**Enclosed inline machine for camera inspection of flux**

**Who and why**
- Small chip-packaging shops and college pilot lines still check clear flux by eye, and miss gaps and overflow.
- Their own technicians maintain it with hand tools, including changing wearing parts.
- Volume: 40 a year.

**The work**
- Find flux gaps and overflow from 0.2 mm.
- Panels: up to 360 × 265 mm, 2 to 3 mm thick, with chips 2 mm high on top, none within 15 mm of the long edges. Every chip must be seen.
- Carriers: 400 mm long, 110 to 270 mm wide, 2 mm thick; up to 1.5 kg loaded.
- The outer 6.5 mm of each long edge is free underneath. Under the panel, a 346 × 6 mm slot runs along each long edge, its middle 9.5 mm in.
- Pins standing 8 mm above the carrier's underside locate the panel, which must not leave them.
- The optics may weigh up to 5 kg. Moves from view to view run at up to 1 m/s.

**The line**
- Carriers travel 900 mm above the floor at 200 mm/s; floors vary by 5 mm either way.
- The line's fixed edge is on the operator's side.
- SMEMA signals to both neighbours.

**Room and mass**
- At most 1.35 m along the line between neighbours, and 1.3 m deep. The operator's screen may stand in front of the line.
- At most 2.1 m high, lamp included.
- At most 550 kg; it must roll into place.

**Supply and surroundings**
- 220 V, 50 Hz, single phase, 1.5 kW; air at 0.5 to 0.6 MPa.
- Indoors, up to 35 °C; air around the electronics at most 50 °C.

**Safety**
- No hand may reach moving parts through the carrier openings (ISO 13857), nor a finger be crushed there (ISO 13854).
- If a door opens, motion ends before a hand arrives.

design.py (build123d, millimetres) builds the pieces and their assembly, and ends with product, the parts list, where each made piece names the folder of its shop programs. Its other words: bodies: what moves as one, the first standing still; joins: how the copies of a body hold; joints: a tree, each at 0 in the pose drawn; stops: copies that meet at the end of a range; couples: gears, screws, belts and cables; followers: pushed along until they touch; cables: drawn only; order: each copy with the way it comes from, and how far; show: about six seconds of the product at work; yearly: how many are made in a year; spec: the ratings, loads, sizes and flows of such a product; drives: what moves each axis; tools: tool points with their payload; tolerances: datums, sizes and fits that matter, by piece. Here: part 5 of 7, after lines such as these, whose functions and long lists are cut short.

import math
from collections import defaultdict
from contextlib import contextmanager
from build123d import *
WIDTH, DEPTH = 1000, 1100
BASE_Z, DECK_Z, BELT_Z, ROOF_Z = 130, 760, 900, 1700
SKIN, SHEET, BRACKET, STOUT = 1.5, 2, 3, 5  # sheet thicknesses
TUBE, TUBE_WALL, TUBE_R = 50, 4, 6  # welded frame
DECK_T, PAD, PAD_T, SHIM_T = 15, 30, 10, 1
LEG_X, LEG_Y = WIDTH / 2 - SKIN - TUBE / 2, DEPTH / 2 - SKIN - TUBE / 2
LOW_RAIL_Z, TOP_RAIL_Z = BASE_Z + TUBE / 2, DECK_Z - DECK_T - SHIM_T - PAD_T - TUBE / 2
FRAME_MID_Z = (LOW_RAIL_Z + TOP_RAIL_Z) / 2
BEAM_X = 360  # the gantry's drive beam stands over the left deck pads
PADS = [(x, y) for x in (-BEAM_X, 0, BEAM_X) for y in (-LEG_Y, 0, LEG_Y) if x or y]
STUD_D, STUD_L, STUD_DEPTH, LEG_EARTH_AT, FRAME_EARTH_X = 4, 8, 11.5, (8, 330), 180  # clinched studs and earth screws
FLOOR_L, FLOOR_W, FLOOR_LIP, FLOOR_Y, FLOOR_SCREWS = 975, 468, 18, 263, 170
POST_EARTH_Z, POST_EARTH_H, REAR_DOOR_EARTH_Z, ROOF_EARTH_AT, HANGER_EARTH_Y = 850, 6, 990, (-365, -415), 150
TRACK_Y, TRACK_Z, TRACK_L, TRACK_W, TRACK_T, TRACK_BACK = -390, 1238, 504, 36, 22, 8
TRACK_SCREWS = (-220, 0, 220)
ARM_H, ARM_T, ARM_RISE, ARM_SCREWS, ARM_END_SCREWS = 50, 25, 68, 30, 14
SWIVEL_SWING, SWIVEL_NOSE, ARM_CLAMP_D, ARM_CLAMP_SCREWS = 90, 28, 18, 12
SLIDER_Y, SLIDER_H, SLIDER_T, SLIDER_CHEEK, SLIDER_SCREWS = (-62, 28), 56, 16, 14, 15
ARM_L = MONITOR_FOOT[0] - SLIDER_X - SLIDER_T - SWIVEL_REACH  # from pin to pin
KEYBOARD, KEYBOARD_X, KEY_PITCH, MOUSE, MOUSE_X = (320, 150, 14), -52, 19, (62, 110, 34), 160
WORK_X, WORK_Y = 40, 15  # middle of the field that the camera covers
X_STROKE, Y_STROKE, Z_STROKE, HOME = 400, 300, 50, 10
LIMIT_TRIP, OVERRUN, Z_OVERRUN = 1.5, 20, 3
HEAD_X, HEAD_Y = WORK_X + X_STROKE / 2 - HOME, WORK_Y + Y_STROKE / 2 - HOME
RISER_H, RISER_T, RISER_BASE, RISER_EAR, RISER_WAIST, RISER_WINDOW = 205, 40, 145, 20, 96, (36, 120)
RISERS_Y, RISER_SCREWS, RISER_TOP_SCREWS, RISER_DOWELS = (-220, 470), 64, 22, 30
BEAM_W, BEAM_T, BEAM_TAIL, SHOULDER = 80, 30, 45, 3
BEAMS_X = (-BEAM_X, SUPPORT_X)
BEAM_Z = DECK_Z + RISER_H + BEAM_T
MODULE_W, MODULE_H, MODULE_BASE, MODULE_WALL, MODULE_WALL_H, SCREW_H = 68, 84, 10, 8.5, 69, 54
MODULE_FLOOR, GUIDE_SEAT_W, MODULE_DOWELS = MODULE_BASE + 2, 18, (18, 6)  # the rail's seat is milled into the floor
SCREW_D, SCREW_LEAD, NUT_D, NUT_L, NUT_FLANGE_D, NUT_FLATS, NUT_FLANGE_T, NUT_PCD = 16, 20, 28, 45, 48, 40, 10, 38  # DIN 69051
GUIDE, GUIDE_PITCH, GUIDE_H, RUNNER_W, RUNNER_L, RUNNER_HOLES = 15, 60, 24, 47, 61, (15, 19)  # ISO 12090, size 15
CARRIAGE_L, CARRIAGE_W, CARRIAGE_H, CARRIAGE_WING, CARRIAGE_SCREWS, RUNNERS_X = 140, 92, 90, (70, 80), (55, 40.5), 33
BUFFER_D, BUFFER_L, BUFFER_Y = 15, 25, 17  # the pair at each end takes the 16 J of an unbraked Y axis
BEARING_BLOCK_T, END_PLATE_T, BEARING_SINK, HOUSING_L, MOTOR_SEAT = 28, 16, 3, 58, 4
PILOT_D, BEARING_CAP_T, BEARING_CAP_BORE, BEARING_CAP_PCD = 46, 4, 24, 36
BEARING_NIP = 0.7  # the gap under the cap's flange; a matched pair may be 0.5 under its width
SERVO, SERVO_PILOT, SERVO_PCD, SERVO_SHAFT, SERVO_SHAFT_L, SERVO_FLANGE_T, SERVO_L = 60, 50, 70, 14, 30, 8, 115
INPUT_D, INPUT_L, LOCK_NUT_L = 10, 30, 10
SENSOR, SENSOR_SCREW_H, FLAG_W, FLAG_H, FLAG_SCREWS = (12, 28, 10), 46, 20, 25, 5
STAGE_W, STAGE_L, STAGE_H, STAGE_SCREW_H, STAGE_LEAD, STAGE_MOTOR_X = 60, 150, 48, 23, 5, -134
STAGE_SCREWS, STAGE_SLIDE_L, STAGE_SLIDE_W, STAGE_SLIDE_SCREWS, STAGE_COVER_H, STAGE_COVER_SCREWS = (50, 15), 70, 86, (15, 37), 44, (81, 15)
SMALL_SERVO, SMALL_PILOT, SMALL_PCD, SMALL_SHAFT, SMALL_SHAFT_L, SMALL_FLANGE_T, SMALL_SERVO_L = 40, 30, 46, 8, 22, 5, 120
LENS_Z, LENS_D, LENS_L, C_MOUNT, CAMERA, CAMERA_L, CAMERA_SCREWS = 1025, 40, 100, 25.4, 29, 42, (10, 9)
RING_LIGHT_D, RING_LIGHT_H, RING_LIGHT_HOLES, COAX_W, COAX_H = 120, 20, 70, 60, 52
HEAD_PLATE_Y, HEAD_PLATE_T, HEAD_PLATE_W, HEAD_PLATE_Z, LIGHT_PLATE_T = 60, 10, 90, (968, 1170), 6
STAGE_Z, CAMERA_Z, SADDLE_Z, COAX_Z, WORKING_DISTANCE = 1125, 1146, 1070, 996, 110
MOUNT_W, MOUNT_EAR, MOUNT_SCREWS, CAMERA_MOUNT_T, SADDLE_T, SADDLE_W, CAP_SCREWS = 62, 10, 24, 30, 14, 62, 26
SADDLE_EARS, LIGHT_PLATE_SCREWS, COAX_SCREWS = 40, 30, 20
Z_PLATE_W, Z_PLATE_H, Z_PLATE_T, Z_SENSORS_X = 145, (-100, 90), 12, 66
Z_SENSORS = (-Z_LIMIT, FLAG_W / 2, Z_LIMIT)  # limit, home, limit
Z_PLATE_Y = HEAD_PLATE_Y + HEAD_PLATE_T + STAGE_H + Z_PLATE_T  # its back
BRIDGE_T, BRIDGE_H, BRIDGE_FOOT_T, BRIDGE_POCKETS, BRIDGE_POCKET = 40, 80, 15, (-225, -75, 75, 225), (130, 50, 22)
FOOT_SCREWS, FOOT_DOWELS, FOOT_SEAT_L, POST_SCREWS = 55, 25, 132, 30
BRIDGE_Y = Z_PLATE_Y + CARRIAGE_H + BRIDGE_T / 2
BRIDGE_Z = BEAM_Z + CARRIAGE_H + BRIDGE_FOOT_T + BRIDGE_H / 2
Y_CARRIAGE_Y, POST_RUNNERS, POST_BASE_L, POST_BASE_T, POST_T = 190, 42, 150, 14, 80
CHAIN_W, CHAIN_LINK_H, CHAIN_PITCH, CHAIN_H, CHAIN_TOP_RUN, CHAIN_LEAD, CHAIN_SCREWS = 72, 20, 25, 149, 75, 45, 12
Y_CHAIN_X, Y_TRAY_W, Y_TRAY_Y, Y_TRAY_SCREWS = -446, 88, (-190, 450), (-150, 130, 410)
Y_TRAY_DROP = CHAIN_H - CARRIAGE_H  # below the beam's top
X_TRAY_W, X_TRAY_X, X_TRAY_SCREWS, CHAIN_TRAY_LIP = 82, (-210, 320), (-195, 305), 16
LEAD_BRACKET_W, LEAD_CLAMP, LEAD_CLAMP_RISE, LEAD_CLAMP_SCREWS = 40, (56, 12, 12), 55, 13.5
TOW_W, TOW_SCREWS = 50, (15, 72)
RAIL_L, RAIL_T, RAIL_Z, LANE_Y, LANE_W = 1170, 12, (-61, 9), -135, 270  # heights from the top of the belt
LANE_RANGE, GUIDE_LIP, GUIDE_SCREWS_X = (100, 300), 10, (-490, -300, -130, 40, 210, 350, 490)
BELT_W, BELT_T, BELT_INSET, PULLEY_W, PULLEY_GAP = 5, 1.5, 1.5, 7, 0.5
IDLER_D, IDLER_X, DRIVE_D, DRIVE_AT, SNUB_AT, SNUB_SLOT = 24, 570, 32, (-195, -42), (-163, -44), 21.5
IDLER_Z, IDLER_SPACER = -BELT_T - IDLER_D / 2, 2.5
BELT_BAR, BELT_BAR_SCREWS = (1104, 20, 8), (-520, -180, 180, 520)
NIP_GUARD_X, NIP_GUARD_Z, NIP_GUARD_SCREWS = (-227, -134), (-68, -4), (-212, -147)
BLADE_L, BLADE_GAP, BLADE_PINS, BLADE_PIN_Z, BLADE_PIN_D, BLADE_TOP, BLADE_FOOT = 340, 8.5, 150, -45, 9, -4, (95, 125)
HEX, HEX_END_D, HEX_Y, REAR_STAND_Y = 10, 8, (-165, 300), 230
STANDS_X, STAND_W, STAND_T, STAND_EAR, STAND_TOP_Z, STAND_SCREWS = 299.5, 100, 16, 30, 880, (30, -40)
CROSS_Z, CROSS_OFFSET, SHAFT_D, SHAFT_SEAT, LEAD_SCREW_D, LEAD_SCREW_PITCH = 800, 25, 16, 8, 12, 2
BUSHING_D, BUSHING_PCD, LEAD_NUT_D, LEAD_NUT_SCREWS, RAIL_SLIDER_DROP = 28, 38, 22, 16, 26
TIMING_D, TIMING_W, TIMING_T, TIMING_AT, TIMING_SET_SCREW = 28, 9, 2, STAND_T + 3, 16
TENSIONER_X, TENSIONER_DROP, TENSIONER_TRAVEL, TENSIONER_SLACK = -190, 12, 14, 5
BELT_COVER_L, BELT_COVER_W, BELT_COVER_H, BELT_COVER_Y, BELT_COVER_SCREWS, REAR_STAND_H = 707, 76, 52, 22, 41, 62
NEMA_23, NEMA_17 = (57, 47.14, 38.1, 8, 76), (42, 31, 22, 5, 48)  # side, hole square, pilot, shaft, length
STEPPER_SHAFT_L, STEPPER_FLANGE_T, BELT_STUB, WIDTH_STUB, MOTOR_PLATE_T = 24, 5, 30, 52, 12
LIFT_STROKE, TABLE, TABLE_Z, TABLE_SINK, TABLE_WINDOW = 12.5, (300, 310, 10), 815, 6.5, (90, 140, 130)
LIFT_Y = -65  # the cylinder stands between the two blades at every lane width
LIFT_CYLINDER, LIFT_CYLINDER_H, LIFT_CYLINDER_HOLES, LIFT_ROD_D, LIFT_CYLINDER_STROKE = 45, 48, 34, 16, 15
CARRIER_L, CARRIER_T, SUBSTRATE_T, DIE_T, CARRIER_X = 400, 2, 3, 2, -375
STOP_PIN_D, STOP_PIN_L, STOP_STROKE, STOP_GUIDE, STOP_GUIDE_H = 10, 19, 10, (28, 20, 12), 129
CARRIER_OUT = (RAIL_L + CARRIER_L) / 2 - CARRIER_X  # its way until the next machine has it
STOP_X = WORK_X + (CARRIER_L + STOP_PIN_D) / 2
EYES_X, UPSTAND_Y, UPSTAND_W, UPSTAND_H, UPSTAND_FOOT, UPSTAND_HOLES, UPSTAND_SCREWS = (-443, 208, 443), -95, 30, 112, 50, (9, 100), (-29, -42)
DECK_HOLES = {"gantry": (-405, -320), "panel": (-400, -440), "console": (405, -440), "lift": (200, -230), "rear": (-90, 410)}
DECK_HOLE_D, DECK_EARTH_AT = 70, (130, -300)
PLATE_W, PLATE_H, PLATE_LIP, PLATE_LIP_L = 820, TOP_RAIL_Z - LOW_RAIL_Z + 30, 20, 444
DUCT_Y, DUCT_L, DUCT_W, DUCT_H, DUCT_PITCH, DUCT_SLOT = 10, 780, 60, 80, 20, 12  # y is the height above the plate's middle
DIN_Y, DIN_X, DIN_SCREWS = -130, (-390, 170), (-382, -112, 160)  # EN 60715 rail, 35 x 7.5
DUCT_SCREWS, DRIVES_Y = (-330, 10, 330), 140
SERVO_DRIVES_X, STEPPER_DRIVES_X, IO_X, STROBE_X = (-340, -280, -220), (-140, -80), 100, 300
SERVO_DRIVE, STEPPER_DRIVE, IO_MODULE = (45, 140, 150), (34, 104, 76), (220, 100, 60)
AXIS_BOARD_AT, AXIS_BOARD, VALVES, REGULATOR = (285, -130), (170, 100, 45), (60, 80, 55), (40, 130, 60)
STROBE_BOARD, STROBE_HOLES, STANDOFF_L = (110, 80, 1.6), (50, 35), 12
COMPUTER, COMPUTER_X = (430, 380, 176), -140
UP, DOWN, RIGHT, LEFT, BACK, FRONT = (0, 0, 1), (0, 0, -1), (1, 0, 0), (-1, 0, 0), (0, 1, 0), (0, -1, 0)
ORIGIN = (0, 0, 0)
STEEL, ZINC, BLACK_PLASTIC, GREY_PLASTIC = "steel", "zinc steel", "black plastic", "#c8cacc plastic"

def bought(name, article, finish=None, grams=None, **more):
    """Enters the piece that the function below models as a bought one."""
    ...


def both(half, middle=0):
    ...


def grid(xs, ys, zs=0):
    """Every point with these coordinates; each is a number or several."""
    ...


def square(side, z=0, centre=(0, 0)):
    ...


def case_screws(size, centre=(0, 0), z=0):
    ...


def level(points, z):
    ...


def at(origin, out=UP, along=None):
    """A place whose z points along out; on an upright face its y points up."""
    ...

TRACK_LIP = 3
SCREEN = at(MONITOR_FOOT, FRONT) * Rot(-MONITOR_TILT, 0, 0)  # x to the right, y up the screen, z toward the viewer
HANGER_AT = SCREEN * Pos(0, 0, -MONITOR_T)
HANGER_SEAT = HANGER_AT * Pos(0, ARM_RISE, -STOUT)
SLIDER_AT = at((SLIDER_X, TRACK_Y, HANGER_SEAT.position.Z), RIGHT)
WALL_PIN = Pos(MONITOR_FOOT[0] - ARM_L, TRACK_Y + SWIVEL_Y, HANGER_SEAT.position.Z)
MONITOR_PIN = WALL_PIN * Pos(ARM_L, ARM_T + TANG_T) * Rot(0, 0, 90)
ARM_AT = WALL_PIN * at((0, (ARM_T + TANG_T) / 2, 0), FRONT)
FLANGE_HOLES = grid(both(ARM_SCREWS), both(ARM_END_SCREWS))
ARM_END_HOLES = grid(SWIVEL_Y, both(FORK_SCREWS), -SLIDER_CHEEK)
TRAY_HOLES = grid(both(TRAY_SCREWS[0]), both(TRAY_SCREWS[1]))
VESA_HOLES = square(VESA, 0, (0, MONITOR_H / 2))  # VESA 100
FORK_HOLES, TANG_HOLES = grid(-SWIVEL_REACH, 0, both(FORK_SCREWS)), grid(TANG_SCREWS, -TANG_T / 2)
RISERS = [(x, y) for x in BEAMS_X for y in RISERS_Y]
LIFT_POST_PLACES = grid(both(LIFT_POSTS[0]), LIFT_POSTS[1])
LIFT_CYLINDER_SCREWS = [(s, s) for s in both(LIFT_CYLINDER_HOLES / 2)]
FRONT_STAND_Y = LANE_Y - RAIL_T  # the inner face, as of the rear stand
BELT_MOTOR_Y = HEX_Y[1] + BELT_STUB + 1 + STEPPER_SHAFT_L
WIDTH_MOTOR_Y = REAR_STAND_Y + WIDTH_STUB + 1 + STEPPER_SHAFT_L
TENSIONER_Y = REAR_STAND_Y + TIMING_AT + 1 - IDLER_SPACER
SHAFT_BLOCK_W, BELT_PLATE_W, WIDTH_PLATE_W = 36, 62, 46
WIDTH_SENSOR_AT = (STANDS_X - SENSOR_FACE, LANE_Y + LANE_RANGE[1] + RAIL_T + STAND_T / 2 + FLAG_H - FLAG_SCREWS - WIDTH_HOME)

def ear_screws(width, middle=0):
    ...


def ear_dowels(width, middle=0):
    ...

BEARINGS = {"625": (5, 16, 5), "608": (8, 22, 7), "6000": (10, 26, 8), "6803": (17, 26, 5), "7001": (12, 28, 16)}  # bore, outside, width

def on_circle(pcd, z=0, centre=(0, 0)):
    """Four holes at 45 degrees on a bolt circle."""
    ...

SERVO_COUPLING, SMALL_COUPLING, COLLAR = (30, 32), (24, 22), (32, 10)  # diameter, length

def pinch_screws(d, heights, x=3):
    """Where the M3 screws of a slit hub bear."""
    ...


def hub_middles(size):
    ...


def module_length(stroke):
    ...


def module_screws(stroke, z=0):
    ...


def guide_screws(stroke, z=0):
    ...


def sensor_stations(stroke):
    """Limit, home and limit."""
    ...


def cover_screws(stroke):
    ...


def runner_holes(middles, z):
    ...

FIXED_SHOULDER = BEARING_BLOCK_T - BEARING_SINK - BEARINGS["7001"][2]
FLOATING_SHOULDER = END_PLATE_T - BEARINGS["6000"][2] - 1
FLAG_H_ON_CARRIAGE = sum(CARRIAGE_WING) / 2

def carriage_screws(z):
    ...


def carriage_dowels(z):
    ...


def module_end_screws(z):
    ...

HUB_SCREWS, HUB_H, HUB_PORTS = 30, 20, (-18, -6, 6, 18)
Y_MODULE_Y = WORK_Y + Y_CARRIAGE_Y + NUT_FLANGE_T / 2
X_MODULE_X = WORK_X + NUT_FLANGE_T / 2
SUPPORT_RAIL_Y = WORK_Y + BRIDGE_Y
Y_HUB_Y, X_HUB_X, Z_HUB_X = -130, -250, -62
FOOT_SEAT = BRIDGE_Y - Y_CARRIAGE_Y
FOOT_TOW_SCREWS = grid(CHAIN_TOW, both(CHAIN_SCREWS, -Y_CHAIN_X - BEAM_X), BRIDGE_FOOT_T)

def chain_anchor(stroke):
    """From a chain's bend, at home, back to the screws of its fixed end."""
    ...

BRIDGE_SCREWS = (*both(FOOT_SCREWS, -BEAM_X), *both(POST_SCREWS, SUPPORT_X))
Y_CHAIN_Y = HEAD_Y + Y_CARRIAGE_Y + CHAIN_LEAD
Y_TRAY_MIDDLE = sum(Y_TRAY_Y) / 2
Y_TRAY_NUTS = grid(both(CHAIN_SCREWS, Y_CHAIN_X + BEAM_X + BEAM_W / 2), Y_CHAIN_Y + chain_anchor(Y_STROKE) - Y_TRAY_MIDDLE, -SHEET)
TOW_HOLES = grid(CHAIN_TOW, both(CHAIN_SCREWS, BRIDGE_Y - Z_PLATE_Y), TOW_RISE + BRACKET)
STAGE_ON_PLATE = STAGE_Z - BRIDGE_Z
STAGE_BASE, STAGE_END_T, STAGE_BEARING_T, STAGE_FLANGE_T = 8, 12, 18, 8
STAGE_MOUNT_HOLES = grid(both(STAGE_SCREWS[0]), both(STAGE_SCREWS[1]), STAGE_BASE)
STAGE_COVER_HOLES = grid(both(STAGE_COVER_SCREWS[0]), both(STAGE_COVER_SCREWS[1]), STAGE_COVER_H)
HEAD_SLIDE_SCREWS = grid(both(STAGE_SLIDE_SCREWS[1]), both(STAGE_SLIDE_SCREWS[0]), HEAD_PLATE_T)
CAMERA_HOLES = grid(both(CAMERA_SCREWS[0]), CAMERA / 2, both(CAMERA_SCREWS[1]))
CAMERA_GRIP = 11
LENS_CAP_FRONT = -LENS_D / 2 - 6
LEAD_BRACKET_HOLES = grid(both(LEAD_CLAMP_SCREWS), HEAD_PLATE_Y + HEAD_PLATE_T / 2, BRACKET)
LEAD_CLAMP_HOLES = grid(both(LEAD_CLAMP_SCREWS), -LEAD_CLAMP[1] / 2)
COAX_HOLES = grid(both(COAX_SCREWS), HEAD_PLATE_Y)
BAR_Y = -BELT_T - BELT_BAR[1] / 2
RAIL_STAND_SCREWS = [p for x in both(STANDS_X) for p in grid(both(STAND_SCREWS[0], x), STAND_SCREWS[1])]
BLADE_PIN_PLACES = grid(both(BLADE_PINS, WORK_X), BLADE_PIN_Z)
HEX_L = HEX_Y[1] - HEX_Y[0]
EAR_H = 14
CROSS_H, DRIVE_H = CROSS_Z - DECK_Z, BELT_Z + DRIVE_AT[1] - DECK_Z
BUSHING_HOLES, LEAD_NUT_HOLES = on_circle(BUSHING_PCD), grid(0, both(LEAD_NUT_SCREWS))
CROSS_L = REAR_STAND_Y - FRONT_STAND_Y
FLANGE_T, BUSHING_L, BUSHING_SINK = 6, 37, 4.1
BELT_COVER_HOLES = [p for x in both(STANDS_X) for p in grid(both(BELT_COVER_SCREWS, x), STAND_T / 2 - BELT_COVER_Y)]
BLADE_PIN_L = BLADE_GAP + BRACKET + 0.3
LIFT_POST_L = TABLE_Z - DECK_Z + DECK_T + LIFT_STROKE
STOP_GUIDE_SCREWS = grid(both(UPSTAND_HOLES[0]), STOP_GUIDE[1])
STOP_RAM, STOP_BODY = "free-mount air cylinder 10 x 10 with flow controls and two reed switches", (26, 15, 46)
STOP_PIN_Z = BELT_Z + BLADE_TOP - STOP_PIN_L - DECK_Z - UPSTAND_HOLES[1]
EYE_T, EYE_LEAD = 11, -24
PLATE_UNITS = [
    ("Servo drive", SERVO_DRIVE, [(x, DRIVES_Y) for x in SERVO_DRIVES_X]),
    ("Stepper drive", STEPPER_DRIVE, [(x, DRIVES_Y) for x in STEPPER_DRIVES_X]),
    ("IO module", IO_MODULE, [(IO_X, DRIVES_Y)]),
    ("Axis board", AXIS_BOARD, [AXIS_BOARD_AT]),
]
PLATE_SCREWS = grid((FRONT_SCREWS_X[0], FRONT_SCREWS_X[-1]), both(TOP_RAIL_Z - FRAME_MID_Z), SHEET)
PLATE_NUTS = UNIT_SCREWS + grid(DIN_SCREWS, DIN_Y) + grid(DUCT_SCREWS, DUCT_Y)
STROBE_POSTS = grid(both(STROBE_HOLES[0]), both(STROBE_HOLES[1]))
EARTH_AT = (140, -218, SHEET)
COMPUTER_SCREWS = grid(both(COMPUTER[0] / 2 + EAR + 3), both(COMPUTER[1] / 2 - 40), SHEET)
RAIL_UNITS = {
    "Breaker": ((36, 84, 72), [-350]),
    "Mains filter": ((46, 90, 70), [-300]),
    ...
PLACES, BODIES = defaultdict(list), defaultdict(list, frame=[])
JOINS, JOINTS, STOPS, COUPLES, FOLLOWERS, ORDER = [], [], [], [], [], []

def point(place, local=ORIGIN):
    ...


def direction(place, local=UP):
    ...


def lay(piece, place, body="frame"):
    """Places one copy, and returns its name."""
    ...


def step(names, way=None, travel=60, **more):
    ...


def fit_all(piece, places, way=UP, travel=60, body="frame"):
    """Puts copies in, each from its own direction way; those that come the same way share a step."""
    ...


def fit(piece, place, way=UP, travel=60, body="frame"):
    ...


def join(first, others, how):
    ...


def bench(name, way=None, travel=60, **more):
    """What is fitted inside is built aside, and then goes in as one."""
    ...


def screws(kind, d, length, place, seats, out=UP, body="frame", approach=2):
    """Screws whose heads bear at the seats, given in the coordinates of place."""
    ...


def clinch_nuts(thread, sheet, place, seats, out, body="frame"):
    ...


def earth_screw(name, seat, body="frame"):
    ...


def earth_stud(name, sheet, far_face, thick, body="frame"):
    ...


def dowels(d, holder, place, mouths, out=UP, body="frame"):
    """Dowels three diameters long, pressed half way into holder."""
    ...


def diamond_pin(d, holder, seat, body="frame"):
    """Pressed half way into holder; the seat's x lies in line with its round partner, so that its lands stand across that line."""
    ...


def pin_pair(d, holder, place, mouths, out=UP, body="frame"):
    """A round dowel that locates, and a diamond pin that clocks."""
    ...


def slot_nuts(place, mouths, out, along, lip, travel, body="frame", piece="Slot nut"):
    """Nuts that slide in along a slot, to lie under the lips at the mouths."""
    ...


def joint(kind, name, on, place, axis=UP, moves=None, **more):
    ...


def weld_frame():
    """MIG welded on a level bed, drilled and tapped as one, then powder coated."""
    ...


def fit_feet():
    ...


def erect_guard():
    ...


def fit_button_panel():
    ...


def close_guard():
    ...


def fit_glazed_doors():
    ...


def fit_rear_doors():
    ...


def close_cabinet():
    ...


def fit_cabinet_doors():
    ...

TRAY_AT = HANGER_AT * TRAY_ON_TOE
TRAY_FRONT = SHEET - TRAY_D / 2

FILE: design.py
def fit_console():
    track = at((WIDTH / 2, TRACK_Y, TRACK_Z), UP, FRONT)
    fit("Console track", track, BACK)
    screws("Cap", 5, 25, track, grid(0, TRACK_BACK, TRACK_SCREWS), BACK)
    slot_nuts(SLIDER_AT, grid(0, both(SLIDER_SCREWS)), UP, BACK, TRACK_LIP, 200)
    knuckles = WALL_PIN, MONITOR_PIN * Rot(0, 0, 90)
    wall = [lay("Wall fork", WALL_PIN), lay("Wall knuckle", knuckles[0], "console arm")]
    with bench("console slider", RIGHT, 60):
        fit("Console slider", SLIDER_AT)
        step(wall, RIGHT)
        screws("Cap", 8, 30, SLIDER_AT, level(ARM_END_HOLES, 10 - SLIDER_CHEEK), DOWN)
    # The slider is clamped to its track at one height, and its leads are cut for that height: it has no slide joint
    screws("Cap", 5, 25, SLIDER_AT, grid(0, both(SLIDER_SCREWS), SLIDER_T))
    arm = fit("Console arm", ARM_AT, BACK, body="console arm")
    screws("Button", 8, 20, knuckles[0], TANG_HOLES, FRONT, "console arm")
    clamp = ARM_AT * at((ARM_L / 2, ARM_H / 2, 0), BACK, RIGHT)
    fit("Arm cable clamp", clamp, body="console arm")
    screws("Button", 4, 10, clamp, grid(both(ARM_CLAMP_SCREWS), 0, BRACKET), body="console arm")
    head = [lay("Monitor fork", MONITOR_PIN, "console"), lay("Monitor knuckle", knuckles[1], "console arm")]
    step(head, UP)
    screws("Button", 8, 20, knuckles[1], TANG_HOLES, FRONT, "console arm")
    joint("hinge", "console arm", "frame", WALL_PIN, DOWN, range=[0, SWIVEL_SWING], holds_by=wall, after={"console": SWIVEL_SWING})
    joint("hinge", "console", "console arm", MONITOR_PIN, range=[0, SWIVEL_SWING], holds_by=head)
    for end in (0, SWIVEL_SWING):
        stop("console arm", end, arm, wall[0])
        stop("console", end, head[0], arm)
    fit("Console hanger", HANGER_AT, body="console")
    screws("Button", 6, 12, HANGER_SEAT, level(FLANGE_HOLES, STOUT), body="console")
    earth_screw("console", HANGER_AT * at((0, HANGER_EARTH_Y, -STOUT), DOWN), "console")
    tray = fit("Keyboard tray", TRAY_AT, body="console")  # its seat on the hanger is left bare, for the earth
    screws("Button", 4, 6, TRAY_AT, level(TRAY_HOLES, SHEET), body="console")
    step([lay("Monitor", SCREEN, "console"), lay("Monitor screen", SCREEN, "console")], direction(SCREEN))
    screws("Button", 4, 12, HANGER_AT, level(VESA_HOLES, -STOUT), DOWN, "console")
    join(fit("Keyboard", TRAY_AT * Pos(KEYBOARD_X, TRAY_FRONT + KEYBOARD[1] / 2, SHEET), UP, 30, "console"), tray, "rests")
    join(fit("Mouse", TRAY_AT * Pos(MOUSE_X, TRAY_FRONT + MOUSE[1] / 2, SHEET), UP, 30, "console"), tray, "rests")


DECK_AT = Pos(0, 0, DECK_Z)
PLATE_AT = at((0, -TUBE / 2, FRAME_MID_Z), FRONT)
GEAR_AT = PLATE_AT * Pos(0, 0, SHEET)  # the plate's front face
STROBE_AT = PLATE_AT * Pos(STROBE_X, DRIVES_Y, STANDOFF_L)
COMPUTER_AT = Pos(COMPUTER_X, FLOOR_Y, BASE_Z + TUBE + SHEET)


def fit_electrics():
    with bench("electrical plate", path=[[0, -20, 0], [0, 0, DECK_Z]]):
        plate = fit("Electrical plate", PLATE_AT)
        clinch_nuts(4, plate, PLATE_AT, PLATE_NUTS, DOWN)
        join(plate, fit_all("Board standoff", [STROBE_AT * Pos(x, y, -STANDOFF_L) for x, y, _ in STROBE_POSTS], DOWN), "press")
        fit("Strobe board", STROBE_AT)
        screws("Button", 3, 8, STROBE_AT, level(STROBE_POSTS, STROBE_BOARD[2]))
        for piece, size, centres in PLATE_UNITS:
            fit_all(piece, [GEAR_AT * Pos(*centre) for centre in centres])
            screws("Button", 4, 6, GEAR_AT, [p for centre in centres for p in case_screws(size, centre, SHEET)])
        fit("Wiring duct", GEAR_AT * Pos(0, DUCT_Y))
        fit("Mounting rail", GEAR_AT * Pos(0, DIN_Y))
        earth_stud("plate", plate, PLATE_AT * Pos(EARTH_AT) * Pos(0, 0, -SHEET), SHEET)
        screws("Button", 4, 6, GEAR_AT, grid(DUCT_SCREWS, DUCT_Y, 2) + grid(DIN_SCREWS, DIN_Y, 1))
        for piece, (_, stations) in RAIL_UNITS.items():
            for unit in fit_all(piece, [GEAR_AT * Pos(x, DIN_Y) for x in stations]):
                join(unit, "Mounting rail-1", "snap")
    for seat in PLATE_SCREWS:
        screws("Button", 4, 8, PLATE_AT, [seat])
    for y in both(FLOOR_Y):
        floor = Pos(0, y, BASE_Z + TUBE)
        with bench(f"floor pan {y}", path=[[0, 0, 5], [WIDTH, 0, 0]]):
            sheet = fit("Floor pan", floor)
            if y == FLOOR_Y:
                clinch_nuts(4, sheet, COMPUTER_AT, level(COMPUTER_SCREWS, -SHEET), DOWN)
        screws("Button", 4, 8, floor, grid(both(LEG_X), both(FLOOR_SCREWS), SHEET))
    earth_screw("frame", at((FRAME_EARTH_X, -LEG_Y, BASE_Z + TUBE), UP, BACK))
    fit("Computer", COMPUTER_AT, UP, 600)
    screws("Button", 4, 6, COMPUTER_AT, COMPUTER_SCREWS)


def fit_deck():
    fit_all("Deck shim", [Pos(x, y, DECK_Z - DECK_T - SHIM_T) for x, y in PADS])
    with bench("deck", UP, 100):
        fit("Deck", Pos(0, 0, DECK_Z - DECK_T))
        earth_screw("deck", at((*DECK_EARTH_AT, DECK_Z - DECK_T), DOWN, LEFT))
        fit_lift_and_stop()
    screws("Sunk", 10, 30, DECK_AT, level(PADS, 0))
    fit_all("Deck grommet", [Pos(*hole, DECK_Z - DECK_T) for hole in DECK_HOLES.values()])


def bearing(number, place, inner_body, outer_body, way=UP):
    """Returns the inner and the outer ring."""
    rings = []
    for ring, body, grams in (("inner", inner_body, 14), ("outer", outer_body, 30)):
        piece = f"Bearing {number} {ring} ring"
        if number == "7001":
            bought(piece, "angular contact ball bearings 7001, matched pair", STEEL, grams)
        else:
            bought(piece, f"BEARING {number}")
        rings.append(lay(piece, place, body))
    step(rings, direction(place, way))
    return rings


def fit_slit_hub(piece, place, d, heights, way, travel, body="frame"):
    """A coupling or a collar goes on with its pinch screws."""
    with bench(f"{piece.lower()} {len(PLACES[piece]) + 1}", direction(place, way), travel):
        hub = fit(piece, place, body=body)
        screws("Cap", 3, 10, place, pinch_screws(d, heights), RIGHT, body)
    return hub


def fit_coupling(piece, size, place, body):
    return fit_slit_hub(piece, place * Rot(0, 0, 90), size[0], hub_middles(size), DOWN, 70, body)


def fit_collar(place, shaft):
    join(fit_slit_hub("Stop collar", place, COLLAR[0], COLLAR[1] / 2, UP, CROSS_L), shaft, "clamp")


def stop(name, where, *between):
    STOPS.append({"joint": name, "at": where, "between": list(between)})


def couple(follows, drive, *between, **how):
    COUPLES.append({"follows": follows, "drive": drive, "between": list(between), **how})


LIFT_AT = Pos(WORK_X, LIFT_Y, DECK_Z)
EYES_AT = [Pos(x, UPSTAND_Y, DECK_Z + UPSTAND_HOLES[1]) for x in EYES_X]
STOP_AT = Pos(STOP_X, UPSTAND_Y, DECK_Z + UPSTAND_HOLES[1])
SENSORS_AT, HUBS_AT, MOTORS_AT = {}, {}, {}


def fit_sensors(axis, places, body, hub=None):
    SENSORS_AT[axis], HUBS_AT[axis] = places, hub
    fit_all("Axis sensor", places, UP, 20, body)
    for place in places:
        screws("Cap", 3, 16, place, grid(0, 0, SENSOR[2]), body=body)
    if hub:
        fit("Sensor hub", hub, UP, 30, body)
        screws("Cap", 3, 12, hub, grid(both(HUB_SCREWS), 0, 6), body=body)


def fit_upstand(piece, foot):
    fit(piece, foot)
    screws("Cap", 5, 12, foot, grid(0, UPSTAND_SCREWS, STOUT))


def fit_lift_and_stop():
    bushes = fit_all("Lift bush", [LIFT_AT * Pos(p) for p in LIFT_POST_PLACES])
    join("Deck-1", bushes, "press")
    step([lay("Lift cylinder", LIFT_AT), lay("Lift piston", LIFT_AT, "lift")], UP)
    screws("Cap", 5, 50, LIFT_AT, level(LIFT_CYLINDER_SCREWS, LIFT_CYLINDER_H - 5.5))
    table = Pos(WORK_X, LIFT_Y, TABLE_Z)
    posts = fit_all("Lift post", [table * Pos(x, y, -LIFT_POST_L) for x, y, _ in LIFT_POST_PLACES], DOWN, LIFT_POST_L, "lift")
    fit("Lift table", table, body="lift")
    screws("Cap", 6, 12, table, level(LIFT_POST_PLACES, TABLE[2] - TABLE_SINK), body="lift")
    screws("Sunk", 8, 20, table, grid(0, 0, TABLE[2]), body="lift")
    joint("slide", "lift", "frame", table, range=[0, LIFT_STROKE])
    stop("lift", 0, "Lift piston-1", "Lift cylinder-1")
    stop("lift", LIFT_STROKE, posts[0], bushes[0])
    fit_upstand("Stop upstand", STOP_AT * Pos(0, 0, -UPSTAND_HOLES[1]))
    for place in EYES_AT:
        fit_upstand("Sensor upstand", place * Pos(0, 0, -UPSTAND_HOLES[1]))
        fit("Carrier sensor", place, BACK)
        screws("Cap", 3, 16, place, grid(both(UPSTAND_HOLES[0]), EYE_T), BACK)
    rod = STOP_AT * Pos(0, STOP_BODY[1] / 2, 0)
    step([lay("Stop cylinder", STOP_AT), lay("Stop piston", rod, "stop")], BACK)
    screws("Cap", 3, 20, STOP_AT, grid(both(UPSTAND_HOLES[0]), STOP_BODY[1]), BACK)
    fit("Stop pin", rod * Pos(0, 0, STOP_PIN_Z), body="stop")
    guide = Pos(STOP_X, UPSTAND_Y, DECK_Z + STOP_GUIDE_H)
    fit("Stop guide", guide)
    screws("Cap", 3, 25, guide, STOP_GUIDE_SCREWS, BACK)
    joint("slide", "stop", "frame", rod, range=[0, STOP_STROKE])


RAILS_AT = {"front": at((0, LANE_Y, BELT_Z), FRONT), "rear": at((0, LANE_Y + LANE_W, BELT_Z), FRONT)}


def build_rail(side, body, drive):
    """A rail with its belt, pulleys, blade and edge guide; drive is the body of its drive pulley."""
    rail, hand = RAILS_AT[side], 1 if side == "rear" else -1
    inward, outward = (0, 0, hand), (0, 0, -hand)

    def on_face(x, y, gap=0):
        return rail * at((x, y, hand * gap), inward)

    def alongside(x, y, gap, thick):
        return rail * Pos(x, y, gap if hand > 0 else -gap - thick)

    plate = fit(f"{side.title()} rail", rail, body=body)
    fit("Belt bar", on_face(0, BAR_Y), body=body)
    screws("Cap", 4, 12, rail, grid(BELT_BAR_SCREWS, BAR_Y, hand * (6 - RAIL_T)), outward, body)
    inner, outer = bearing("6803", on_face(*DRIVE_AT, -BEARINGS["6803"][2]), drive, body)
    pulley = fit("Drive pulley", on_face(*DRIVE_AT, PULLEY_GAP), body=drive)
    join(outer, plate, "press")
    join(inner, pulley, "press")
    loop = lay("Edge belt", alongside(0, 0, BELT_INSET, BELT_W), body)
    for role, centre in (("entry", (-IDLER_X, IDLER_Z)), ("exit", (IDLER_X, IDLER_Z)), ("snub", SNUB_AT)):
        idler = f"{side} {role} idler"
        fit("Idler spacer", on_face(*centre), body=body)
        with bench(idler, direction(rail, inward), 30):
            wheel = fit("Idler pulley", on_face(*centre, PULLEY_GAP), body=idler)
            join(bearing("625", on_face(*centre, IDLER_SPACER), body, idler)[1], wheel, "press")
        screws("Cap", 5, 30 if role == "snub" else 16, on_face(*centre, PULLEY_GAP + PULLEY_W), [ORIGIN], body=body)
        joint("hinge", idler, body, on_face(*centre, PULLEY_GAP), outward)
        couple(idler, drive, wheel, pulley, belt=loop, crossed=role == "snub")
    behind = rail * at((*SNUB_AT, -hand * RAIL_T), outward)
    fit("Washer M5", behind, body=body)
    fit("Lock nut M5", behind * Pos(0, 0, 1), body=body)
    step([loop], in_place="wound")  # stretched over the pulleys
    fit("Nip guard", alongside(0, 0, BELT_BAR[2], SKIN), inward, body=body)
    screws("Button", 4, 8, rail, grid(NIP_GUARD_SCREWS, BAR_Y, hand * (BELT_BAR[2] + SKIN)), inward, body)
    fit_all("Blade pin", [on_face(x, y) for x, y, _ in BLADE_PIN_PLACES], body=body)
    blade = fit("Clamp blade", alongside(WORK_X, 0, BLADE_GAP, BRACKET), inward, body=f"{side} blade")
    fit_all("Washer M4", [on_face(x, y, BLADE_PIN_L) for x, y, _ in BLADE_PIN_PLACES], body=body)
    screws("Button", 4, 20, rail, level(BLADE_PIN_PLACES, hand * (BLADE_PIN_L + 1)), inward, body)
    joint("slide", f"{side} blade", body, alongside(WORK_X, BLADE_PIN_Z, BLADE_GAP, BRACKET), BACK, range=[0, LIFT_STROKE])
    FOLLOWERS.append({"joint": f"{side} blade", "between": [blade, "Lift table-1"], "toward": -1})
    fit("Edge guide", rail * at((0, RAIL_Z[1] + SHEET * (hand < 0), 0), (0, hand, 0), RIGHT), (0, 0, hand), body=body)
    screws("Button", 3, 8, rail, grid(GUIDE_SCREWS_X, RAIL_Z[1] + SHEET, -hand * RAIL_T / 2), BACK, body)


def bolt_down(place, width, thick=STAND_T):
    """A dowel and a diamond pin, driven through the ears, put a stand in line before it is screwed down."""
    pin_pair(6, "Deck-1", place, grid(ear_dowels(width), 0, thick / 2), BACK)
    screws("Cap", 6, 25, place, grid(ear_screws(width), EAR_H, thick / 2), BACK)


def stand_bearing(plate, axis, shaft, body, slides=False):
    """A 608 bearing in the face of a stand; axis lies in that face and points into the stand."""
    inner, outer = bearing("608", axis, body, "frame", DOWN)
    join(outer, plate, "press")
    if not slides:
        join(inner, shaft, "press")


def fit_stepper(name, x, y, height, nema, thread, width, hub, shaft, body):
    plate = at((x, y - MOTOR_PLATE_T, DECK_Z), BACK)
    motor = MOTORS_AT[name] = at((x, y, DECK_Z + height), FRONT)
    clamp = fit_coupling(hub, SMALL_COUPLING, motor * Pos(0, 0, STEPPER_SHAFT_L + 0.5), body)
    with bench(f"{name} motor", BACK, 40):
        fit(f"{name} motor plate", plate)
        step([lay(f"{name} motor stator", motor), lay(f"{name} motor rotor", motor, body)], BACK)
        if nema == NEMA_23:
            screws("Cap", thread, 16, motor, square(nema[1], -STEPPER_FLANGE_T), DOWN)
        else:
            screws("Cap", thread, 16, motor, square(nema[1], MOTOR_PLATE_T))
    bolt_down(plate, width, MOTOR_PLATE_T)
    join(clamp, [shaft, f"{name} motor rotor-1"], "clamp")


def fit_tensioner():
    """Two bearings side by side press on the back of the timing belt; their screw is set in a slot."""
    foot, width = Pos(TENSIONER_X, TENSIONER_Y, DECK_Z), BEARINGS["625"][2]
    axis = foot * at((0, 0, CROSS_H - TENSIONER_DROP), BACK)
    fit_upstand("Tensioner upstand", foot)
    fit("Idler spacer", axis)
    for k in range(2):
        roller, place = f"tension roller {k + 1}", axis * Pos(0, 0, IDLER_SPACER + k * width)
        couple(roller, "right width screw", bearing("625", place, "frame", roller)[1], "Timing pulley-2", belt="Timing belt-1", crossed=True)
        joint("hinge", roller, "frame", place)
    screws("Cap", 5, 30, axis, grid(0, 0, IDLER_SPACER + 2 * width))
    behind = axis * at((0, 0, -STOUT), DOWN)
    fit("Washer M5", behind, UP, 20)
    fit("Lock nut M5", behind * Pos(0, 0, 1), UP, 20)


def fit_conveyor():
    narrowest, widest = (w - LANE_W for w in LANE_RANGE)
    slider_y = LANE_Y + LANE_W + RAIL_T
    flange_y = slider_y + STAND_T
    spindles = dict(zip(both(STANDS_X), ("left width screw", "right width screw")))

    def across(x, y, out=BACK):
        return at((x, y, CROSS_Z), out)

    fit_sensors("width", [at((*WIDTH_SENSOR_AT, DECK_Z), UP, FRONT)], "frame")
    with bench("front rail", UP, 150):
        build_rail("front", "frame", "belts")
        for number, (x, body) in enumerate(spindles.items(), 1):
            plate = fit("Front stand", at((x, FRONT_STAND_Y - STAND_T, DECK_Z), BACK), DOWN)
            stand_bearing(plate, across(x + CROSS_OFFSET, FRONT_STAND_Y, FRONT), f"Width screw-{number}", body)
        screws("Cap", 5, 25, RAILS_AT["front"], level(RAIL_STAND_SCREWS, RAIL_T + STAND_T))
    for x, body in spindles.items():
        bolt_down(at((x, FRONT_STAND_Y - STAND_T, DECK_Z), BACK), STAND_W)
        shaft = fit("Guide shaft", across(x - CROSS_OFFSET, FRONT_STAND_Y))
        screws("Cap", 6, 20, across(x - CROSS_OFFSET, FRONT_STAND_Y - STAND_T, FRONT), [ORIGIN])
        fit_collar(across(x - CROSS_OFFSET, flange_y + FLANGE_T - BUSHING_L + narrowest - COLLAR[1]), shaft)
        fit("Width screw", across(x + CROSS_OFFSET, FRONT_STAND_Y), body=body)
        joint("hinge", body, "frame", across(x + CROSS_OFFSET, FRONT_STAND_Y))
    with bench("rear rail", BACK, 200):
        build_rail("rear", "width", "rear drive pulley")
        for x in spindles:
            fit("Rail slider", across(x, slider_y), body="width")
            bushing, nut = (across(middle, flange_y) for middle in both(CROSS_OFFSET, x))
            fit("Ball bushing", bushing, body="width")
            screws("Cap", 4, 12, bushing, level(BUSHING_HOLES, FLANGE_T - BUSHING_SINK), body="width")
            fit("Width nut", nut, body="width")
            screws("Cap", 4, 16, nut, level(LEAD_NUT_HOLES, FLANGE_T), body="width")
        flag = at((STANDS_X, slider_y + STAND_T / 2, CROSS_Z - RAIL_SLIDER_DROP), DOWN)
        fit("Sensor flag", flag, body="width")
        screws("Button", 3, 8, flag, grid(both(FLAG_SCREWS), 0, SHEET), body="width")
        screws("Cap", 5, 25, RAILS_AT["rear"], level(RAIL_STAND_SCREWS, -RAIL_T - STAND_T), DOWN, "width")
    for number, (x, body) in enumerate(spindles.items(), 1):
        fit_collar(across(x - CROSS_OFFSET, flange_y + FLANGE_T + widest), f"Guide shaft-{number}")
        place = at((x, REAR_STAND_Y + STAND_T, DECK_Z), FRONT)
        with bench(f"rear stand {number}", BACK, 70):
            stand_bearing(fit("Rear stand", place), across(x + CROSS_OFFSET, REAR_STAND_Y), f"Width screw-{number}", body, slides=True)
        bolt_down(place, STAND_W)
        pulley = across(x + CROSS_OFFSET, REAR_STAND_Y + TIMING_AT)
        fit("Timing pulley", pulley, body=body)
        screws("Set", 4, 6, pulley, grid(0, 9.5, TIMING_SET_SCREW), BACK, body)
    fit_tensioner()
    step([lay("Timing belt", across(CROSS_OFFSET, REAR_STAND_Y + TIMING_AT + 1.5))], in_place="wound")  # laid on slack and tensioned
    fit_stepper("Width", STANDS_X + CROSS_OFFSET, WIDTH_MOTOR_Y, CROSS_H, NEMA_17, 3, WIDTH_PLATE_W, "Width coupling", "Width screw-2", "right width screw")
    cover = Pos(0, REAR_STAND_Y + BELT_COVER_Y, DECK_Z + REAR_STAND_H + SKIN)
    fit("Timing belt cover", cover)
    screws("Button", 4, 8, cover, BELT_COVER_HOLES)
    # With a carrier in the lane the rail only opens a little and closes on it
    joint("slide", "width", "frame", across(0, slider_y), range=[narrowest, widest], after={"carrier": CARRIER_OUT})
    stop("width", narrowest, "Ball bushing-1", "Stop collar-1")
    stop("width", widest, "Ball bushing-1", "Stop collar-3")
    couple("right width screw", "width", "Width screw-2", "Width nut-2", ratio=-360 / LEAD_SCREW_PITCH, unit=True)
    couple("left width screw", "right width screw", "Timing pulley-1", "Timing pulley-2", belt="Timing belt-1")

    axis = at((DRIVE_AT[0], HEX_Y[0], DECK_Z + DRIVE_H), BACK)
    shaft = fit("Drive shaft", axis, UP, HEX_L, "belts")
    for y, lane, away in ((HEX_Y[0], BACK, FRONT), (HEX_Y[1], FRONT, BACK)):
        place = at((DRIVE_AT[0], y, DECK_Z), lane) * Pos(0, 0, -STAND_T)
        with bench(f"shaft block {y}", away, 50):
            stand_bearing(fit("Shaft block", place), at((DRIVE_AT[0], y, DECK_Z + DRIVE_H), away), shaft, "belts", slides=away == FRONT)
        bolt_down(place, SHAFT_BLOCK_W)
    fit_stepper("Belt", DRIVE_AT[0], BELT_MOTOR_Y, DRIVE_H, NEMA_23, 4, BELT_PLATE_W, "Belt coupling", shaft, "belts")
    joint("hinge", "belts", "frame", axis)
    joint("hinge", "rear drive pulley", "width", RAILS_AT["rear"] * Pos(*DRIVE_AT), DOWN)
    couple("rear drive pulley", "belts", "Drive pulley-2", shaft, ratio=1)  # it slides on the hexagon


def fit_guide(rail, place, stroke, middles, on, moves):
    fit(rail, place, body=on)
    screws("Cap", 4, 16, place, guide_screws(stroke, GUIDE - 6), body=on)
    fit_all("Guide block", [place * Pos(x, 0, 0) for x in middles], RIGHT, 220, moves)


def build_module(axis, place, stroke, on, moves, hub):
    """A screw module, built up on its beam; returns the place of the carriage's top."""
    half, turning = module_length(stroke) / 2, f"{axis} screw"
    home, reach = stroke / 2 - HOME - NUT_FLANGE_T / 2, [HOME - stroke - OVERRUN, HOME + OVERRUN]
    carriage = place * Pos(home, 0, 0)
    driven_end, far_end = place * at((-half, 0, SCREW_H), LEFT), place * at((half, 0, SCREW_H), RIGHT)
    bearings = driven_end * Pos(0, 0, BEARING_BLOCK_T - BEARING_SINK)
    base = fit(f"{axis} module body", place, body=on)
    screws("Cap", 5, 16, place, module_screws(stroke, MODULE_BASE - 5.5), body=on)
    fit_guide(f"{axis} guide rail", place * Pos(0, 0, MODULE_BASE), stroke, both(RUNNERS_X, home), on, moves)
    fit_sensors(axis, [place * at((x, -MODULE_W / 2, SENSOR_SCREW_H), FRONT) for x in sensor_stations(stroke)], on, hub)
    with bench(f"{axis} carriage", direction(place), 100):
        saddle = fit("Carriage", carriage, body=moves)
        flange = carriage * at((CARRIAGE_L / 2, 0, SCREW_H), RIGHT)
        spindle, nut = lay(f"{axis} ball screw", bearings * at(ORIGIN, DOWN), turning), lay("Ball nut", flange, moves)
        step([spindle, nut], direction(flange), 2 * half + 60)
        screws("Cap", 5, 20, flange, on_circle(NUT_PCD, NUT_FLANGE_T), body=moves)
        flag = carriage * at((0, -CARRIAGE_W / 2, FLAG_H_ON_CARRIAGE), FRONT)
        fit("Sensor flag", flag, body=moves)
        screws("Button", 3, 8, flag, grid(both(FLAG_SCREWS), 0, SHEET), body=moves)
    screws("Cap", 5, 50, carriage, runner_holes(both(RUNNERS_X), CARRIAGE_WING[1] - 5), body=moves)  # tightened once the nut has been run from end to end
    ends = (("Bearing block", driven_end, BEARING_BLOCK_T, 35, "7001", FIXED_SHOULDER, reach[0], saddle),
            ("End plate", far_end, END_PLATE_T, 20, "6000", FLOATING_SHOULDER, reach[1], nut))
    for piece, end, thick, length, number, shoulder, travel, struck in ends:
        pin_pair(6, base, end, grid(both(MODULE_DOWELS[0]), MODULE_DOWELS[1] - SCREW_H), body=on)
        with bench(f"{axis} {piece.lower()}", direction(end), 90):
            fit(piece, end, body=on)
            buffers = fit_all("Buffer", [end * at((x, 0, 0), DOWN) for x in both(BUFFER_Y)], body=on)
            stop(axis, travel, struck, buffers[0])
        screws("Cap", 4, length, end, module_end_screws(thick - 4.5), body=on)
        join(bearing(number, end * Pos(0, 0, shoulder), turning, on)[0], spindle, "press")
    fit("Bearing lock nut", bearings, body=turning)
    cap = driven_end * Pos(0, 0, BEARING_BLOCK_T + BEARING_NIP)
    fit("Bearing cap", cap, body=on)
    screws("Sunk", 3, 12, cap, on_circle(BEARING_CAP_PCD, BEARING_CAP_T), body=on)
    fit("Motor housing", driven_end * Pos(0, 0, BEARING_BLOCK_T), body=on)
    clamp = fit_coupling("Servo coupling", SERVO_COUPLING, bearings * at((0, 0, INPUT_L + 0.5), DOWN, LEFT), turning)
    motor = MOTORS_AT[axis] = at(point(driven_end, (0, 0, BEARING_BLOCK_T + HOUSING_L)), tuple(direction(place, RIGHT)))
    pair = [lay("Servo stator", motor, on), lay("Servo rotor", motor, turning)]
    step(pair, direction(motor, DOWN))
    screws("Cap", 5, 80, motor, on_circle(SERVO_PCD, -SERVO_FLANGE_T), DOWN, on)
    join(clamp, [spindle, pair[1]], "clamp")
    fit(f"{axis} module cover", place * Pos(0, 0, MODULE_H), body=on)
    screws("Button", 3, 8, place * Pos(0, 0, MODULE_H), cover_screws(stroke), body=on)
    joint("slide", axis, on, carriage * Pos(0, 0, SCREW_H), RIGHT, moves, range=reach)
    joint("hinge", turning, on, bearings, DOWN)
    couple(turning, axis, spindle, nut, ratio=-360 / SCREW_LEAD, unit=True)
    dowels(4, saddle, carriage, carriage_dowels(CARRIAGE_H), body=moves)
    return carriage * Pos(0, 0, CARRIAGE_H)

CHAINS_AT = {"Y": at((Y_CHAIN_X, Y_CHAIN_Y, BEAM_Z - Y_TRAY_DROP), UP, BACK), "X": Pos(HEAD_X + CHAIN_LEAD, HEAD_Y + BRIDGE_Y, BRIDGE_Z + BRIDGE_H / 2 + SHEET)}


def fit_chain(axis, stroke, length, on, moves):
    step([lay(f"{axis} chain run", CHAINS_AT[axis], on), lay("Chain bend", CHAINS_AT[axis], moves)], UP)
    screws("Button", 4, length, CHAINS_AT[axis], grid(chain_anchor(stroke), both(CHAIN_SCREWS), 2), body=on)


def fit_gantry():
    for x, y in RISERS:
        pin_pair(6, "Deck-1", DECK_AT, grid(both(RISER_DOWELS, x), y))
        riser = fit("Riser", at((x, y + RISER_T / 2, DECK_Z), FRONT), BACK)
        if y == RISERS_Y[0]:  # a beam has its round dowel at the front
            dowels(6, riser, DECK_AT, grid(x, y, RISER_H))
        else:
            diamond_pin(6, riser, DECK_AT * at((x, y, RISER_H), UP, BACK))
        screws("Cap", 8, 35, DECK_AT, grid(both(RISER_SCREWS, x), y, RISER_EAR))
    drive, support = (at((x, 0, BEAM_Z), UP, BACK) for x in BEAMS_X)
    for piece, place in (("Drive beam", drive), ("Support beam", support)):
        fit(piece, place)
        screws("Cap", 8, 35, place, grid(RISERS_Y, both(RISER_TOP_SCREWS), -9))
    tray = Pos(-BEAM_X - BEAM_W / 2, Y_TRAY_MIDDLE, BEAM_Z - Y_TRAY_DROP)
    with bench("Y chain tray", LEFT):
        clinch_nuts(4, fit("Y chain tray", tray), tray, Y_TRAY_NUTS, DOWN)
    screws("Button", 4, 10, drive, grid(Y_TRAY_SCREWS, BEAM_W / 2 + SHEET, -BEAM_T / 2), BACK)
    foot = build_module("Y", drive * Pos(Y_MODULE_Y, 0), Y_STROKE, "frame", "bridge", drive * at((Y_HUB_Y, -BEAM_W / 2, -BEAM_T / 2), FRONT))
    fit_chain("Y", Y_STROKE, 6, "frame", "bridge")
    dowels(8, fit("Bridge foot", foot, body="bridge"), foot, grid(FOOT_SEAT, both(FOOT_DOWELS), BRIDGE_FOOT_T), body="bridge")
    screws("Cap", 5, 20, foot, carriage_screws(BRIDGE_FOOT_T - 5.5), body="bridge")
    screws("Cap", 4, 20, foot, FOOT_TOW_SCREWS, body="bridge")
    fit_guide("Y guide rail", support * Pos(SUPPORT_RAIL_Y, 0), Y_STROKE, both(POST_RUNNERS, HEAD_Y - WORK_Y), "frame", "bridge")
    post = support * Pos(HEAD_Y + BRIDGE_Y, 0, GUIDE_H)
    fit("Bridge post", post, body="bridge")
    screws("Cap", 5, 25, post, runner_holes(both(POST_RUNNERS), POST_BASE_T), body="bridge")
    bridge = at((0, HEAD_Y + BRIDGE_Y - BRIDGE_T / 2, BRIDGE_Z), FRONT)
    fit("Bridge", bridge, BACK, body="bridge")
    screws("Cap", 8, 80, bridge, grid(BRIDGE_SCREWS, BRIDGE_H / 2 - 12, -BRIDGE_T / 2), BACK, "bridge")
    face = build_module("X", bridge * Pos(X_MODULE_X, 0), X_STROKE, "bridge", "carriage", bridge * at((X_HUB_X, -BRIDGE_H / 2, -BRIDGE_T / 2), FRONT))
    tray = Pos(0, HEAD_Y + BRIDGE_Y, BRIDGE_Z + BRIDGE_H / 2)
    fit("X chain tray", tray, body="bridge")
    screws("Button", 4, 8, tray, grid(X_TRAY_SCREWS, 0, SHEET), body="bridge")
    fit_chain("X", X_STROKE, 10, "bridge", "carriage")
    tow = Pos(HEAD_X, HEAD_Y + Z_PLATE_Y, BRIDGE_Z + TOW_SCREWS[1])
    with bench("Z plate", FRONT, 40):
        fit("Z plate", face, body="carriage")
        fit("Tow bracket", tow, BACK, body="carriage")
        screws("Cap", 5, 12, tow, grid(both(TOW_SCREWS[0]), BRACKET), BACK, "carriage")
    screws("Cap", 5, 16, face, carriage_screws(Z_PLATE_T - 5.5), body="carriage")
    screws("Button", 4, 8, tow, TOW_HOLES, body="carriage")
    sensors = [face * at((Z_SENSORS_X, STAGE_ON_PLATE + z, Z_PLATE_T), UP, BACK) for z in Z_SENSORS]
    fit_sensors("Z", sensors, "carriage", face * at((Z_HUB_X, 0, Z_PLATE_T), UP, BACK))


def fit_z_stage():
    stage = at((HEAD_X, HEAD_Y + Z_PLATE_Y - Z_PLATE_T, STAGE_Z), FRONT, DOWN)
    axis = stage * at((0, 0, STAGE_SCREW_H), RIGHT)
    guide, spindle, slide = lay("Z guide body", stage, "carriage"), lay("Z ball screw", axis, "Z screw"), lay("Z slide", stage, "head")
    step([guide, spindle, slide], FRONT)
    screws("Cap", 5, 12, stage, level(STAGE_MOUNT_HOLES, STAGE_BASE - 5), body="carriage")
    fit("Z cover", stage * Pos(0, 0, STAGE_COVER_H), body="carriage")
    screws("Button", 3, 8, stage, level(STAGE_COVER_HOLES, STAGE_COVER_H + SKIN), body="carriage")
    motor = MOTORS_AT["Z"] = axis * Pos(0, 0, STAGE_MOTOR_X) * Rot(0, 0, 90)
    clamp = fit_coupling("Small coupling", SMALL_COUPLING, axis * Pos(0, 0, STAGE_MOTOR_X + SMALL_SHAFT_L + 0.5), "Z screw")
    pair = [lay("Z servo stator", motor, "carriage"), lay("Z servo rotor", motor, "Z screw")]
    step(pair, UP)
    screws("Cap", 4, 12, motor, on_circle(SMALL_PCD, -SMALL_FLANGE_T), DOWN, "carriage")
    join(clamp, [spindle, pair[1]], "clamp")
    joint("slide", "Z", "carriage", axis, DOWN, "head", range=list(both(Z_STROKE / 2 + Z_OVERRUN)))
    joint("hinge", "Z screw", "carriage", axis, DOWN)
    couple("Z screw", "Z", spindle, slide, ratio=-360 / STAGE_LEAD, unit=True)
    for end in both(Z_STROKE / 2 + Z_OVERRUN):
        stop("Z", end, slide, guide)


def on_lens_axis(z):
    return Pos(HEAD_X, HEAD_Y, z)


def fit_optics():
    plate, ear = at((HEAD_X, HEAD_Y + HEAD_PLATE_Y + HEAD_PLATE_T, STAGE_Z), FRONT), HEAD_PLATE_Y - MOUNT_EAR
    camera, saddle, coaxial, shelf = (on_lens_axis(z) for z in (CAMERA_Z, SADDLE_Z, COAX_Z, HEAD_PLATE_Z[0]))
    with bench("optical head", FRONT, 80):
        fit("Head plate", plate, body="head")
        flag = plate * at((HEAD_PLATE_W / 2, 0, HEAD_PLATE_T / 2), RIGHT, DOWN)
        fit("Z flag", flag, body="head")
        screws("Button", 3, 8, flag, grid(0, both(FLAG_SCREWS), SHEET), body="head")
        fit("Lens saddle", saddle, FRONT, body="head")
        screws("Cap", 4, 20, saddle, grid(both(SADDLE_EARS), ear), FRONT, "head")
        with bench("camera", FRONT, 60):
            fit("Camera mount", camera, body="head")
            fit("Camera", camera, FRONT, body="head")
            screws("Cap", 3, 16, camera * Pos(0, CAMERA_GRIP, 0), CAMERA_HOLES, BACK, "head")
            lens = fit("Lens", on_lens_axis(LENS_Z), DOWN, body="head")
        screws("Cap", 4, 20, camera, grid(both(MOUNT_SCREWS), ear), FRONT, "head")
        join(fit("Lens clamp", saddle, FRONT, body="head"), lens, "clamp")
        screws("Cap", 4, 35, saddle, grid(both(CAP_SCREWS), LENS_CAP_FRONT), FRONT, "head")
        fit("Coaxial light", coaxial, FRONT, 100, "head")
        screws("Cap", 4, 16, coaxial * Pos(0, HEAD_PLATE_T, 0), COAX_HOLES, BACK, "head")
        with bench("ring light", DOWN, 40):
            fit("Light plate", shelf, body="head")
            fit("Ring light", shelf * Pos(0, 0, -LIGHT_PLATE_T), DOWN, body="head")
            screws("Cap", 3, 12, shelf, square(RING_LIGHT_HOLES), body="head")
        screws("Cap", 4, 16, shelf, grid(both(LIGHT_PLATE_SCREWS), HEAD_PLATE_Y + HEAD_PLATE_T / 2, -LIGHT_PLATE_T), DOWN, "head")
    screws("Cap", 5, 16, plate, level(HEAD_SLIDE_SCREWS, HEAD_PLATE_T - 5.5), body="head")
    top, clamp = on_lens_axis(HEAD_PLATE_Z[1]), on_lens_axis(HEAD_PLATE_Z[1] + LEAD_CLAMP_RISE)
    fit("Lead bracket", top, UP, 80, "head")
    screws("Button", 3, 10, top, LEAD_BRACKET_HOLES, body="head")
    fit("Lead clamp", clamp, FRONT, body="head")
    screws("Cap", 3, 16, clamp, LEAD_CLAMP_HOLES, FRONT, "head")


def load_carrier():
    place = Pos(CARRIER_X, LANE_Y + LANE_W / 2, BELT_Z)
    with bench("carrier", LEFT, CARRIER_L + 20):
        fit("Carrier", place, body="carrier")
        panel = fit("Substrate panel", place * Pos(0, 0, CARRIER_T), UP, 12, "work")
    joint("slide", "carrier", "frame", place, RIGHT, range=[0, CARRIER_OUT], lifts_off=True, comes_out=True)
    joint("slide", "work", "carrier", place * Pos(0, 0, CARRIER_T), UP, range=[0, RAIL_Z[1] - CARRIER_T - SUBSTRATE_T], lifts_off=True, comes_out=True)
    FOLLOWERS.append({"joint": "work", "between": [panel, "Clamp blade-1"], "toward": -1})


weld_frame()
fit_feet()
fit_electrics()
fit_deck()
fit_conveyor()
fit_gantry()
fit_z_stage()
fit_optics()
erect_guard()
fit_button_panel()
close_guard()
fit_glazed_doors()
fit_rear_doors()
fit_cabinet_doors()
close_cabinet()
fit_console()
load_carrier()


# ================================================================ Cables and hoses
CABLES = []
MAINS, POWER, SIGNAL, DC, EARTH, AIR = "black rubber", "orange plastic", "grey plastic", "blue plastic", "green plastic", "#58a8e0 plastic"
MAINS_D, FEED_D = 6.5, 6  # leads that no fuse of the strip guards: three and two wires of 1.5 mm2, H07V2-K


def cable(d, finish, *way, radius=None):
    """A cable through these corners, bent round each; a body's name or a radius among them holds for the corners after it."""
    body, corners, radii = "frame", [], []
    for item in way:
        if isinstance(item, str):
            body = item
        elif isinstance(item, (int, float)):
            radius = item
        else:
            corners.append((body, Vector(*item)))
            radii.append(radius or 4 * d)
    legs = [b - a for (_, a), (_, b) in zip(corners, corners[1:])]
    room = [leg.length * (0.95 if k in (0, len(legs) - 1) else 0.49) for k, leg in enumerate(legs)]
    headings = [leg.normalized() for leg in legs]
    through = [(*corners[0], headings[0])]
    for k, (body, corner) in enumerate(corners[1:-1]):
        before, after = headings[k], headings[k + 1]
        setback = min(radii[k + 1] * math.tan(math.radians(before.get_angle(after)) / 2), room[k], room[k + 1])
        through += [(body, corner - before * setback, before), (body, corner + after * setback, after)][: 2 if setback > 0.5 else 1]
    through.append((*corners[-1], headings[-1]))
    CABLES.append({"d": d, "finish": finish, "through": [[body, [round(v, 2) for v in p], [round(v, 3) for v in to]] for body, p, to in through]})


def gear(x, y, z):
    return point(GEAR_AT, (x, y, z))


LANES = {hole: iter(grid((-18, -6, 6, 18), (-12, 0, 12, -22))) for hole in ("console", "lift", "rear")}
LANES["gantry"] = iter(grid((0, 10, 20), 16))
LANES["panel"] = iter(grid(range(-21, 22, 7), (-12, -5, 2)))
UNDER_DECK, OVER_DECK, ROUND_PLATE = TOP_RAIL_Z - TUBE / 2 - 12, DECK_Z + 9, PLATE_W / 2 + 20


def lane(hole):
    """The next free place in a hole of the deck."""
    dx, dy, _ = next(LANES[hole])
    return DECK_HOLES[hole][0] + dx, DECK_HOLES[hole][1] + dy


def from_plug(plug, x, y):
    """From a socket that faces the cabinet's front to under a hole in the deck."""
    return plug, (plug[0], y, plug[2]), (x, y, plug[2])


def rail_terminal(name, x):
    return x, DIN_Y + RAIL_UNITS[name][0][1] / 2


def drive_terminal(size, x):
    return x, DRIVES_Y - size[1] / 2


def drive_plug(size, x, row):
    return gear(x, DRIVES_Y + row * size[1] / 3, size[2] + 10)


IO_PLUGS = iter([gear(IO_X + x + dx, DRIVES_Y + y, IO_MODULE[2] + 10) for x in (-78, -26, 26, 78) for y in both(38) for dx in (-18, -9, 0, 9, 18)])
RELAY_PLUGS = iter([gear(RAIL_UNITS["Safety relay"][1][0], DIN_Y + dy, RAIL_UNITS["Safety relay"][0][2]) for dy in range(-15, 16, 6)])
AXIS_PLUGS = iter([gear(AXIS_BOARD_AT[0] + x + dx, AXIS_BOARD_AT[1] + 38, AXIS_BOARD[2] + 10) for x in (-52, 0, 52) for dx in both(10)])
COMPUTER_PLUGS = iter([point(COMPUTER_AT, (60 + 22 * k, COMPUTER[1] / 2 + 4, z)) for z in (90, 120) for k in range(6)])
HOSE_LANES = iter(grid((-8, 0, 8), (-8, 0, 8)))
DUCT_LANES = iter([(DUCT_Y + y, z) for y in (0, 7, -7, 14, -14, 21, -21) for z in range(14, 43, 7)])
STROBE_TERMINAL_H = STANDOFF_L - SHEET + STROBE_BOARD[2] + 4
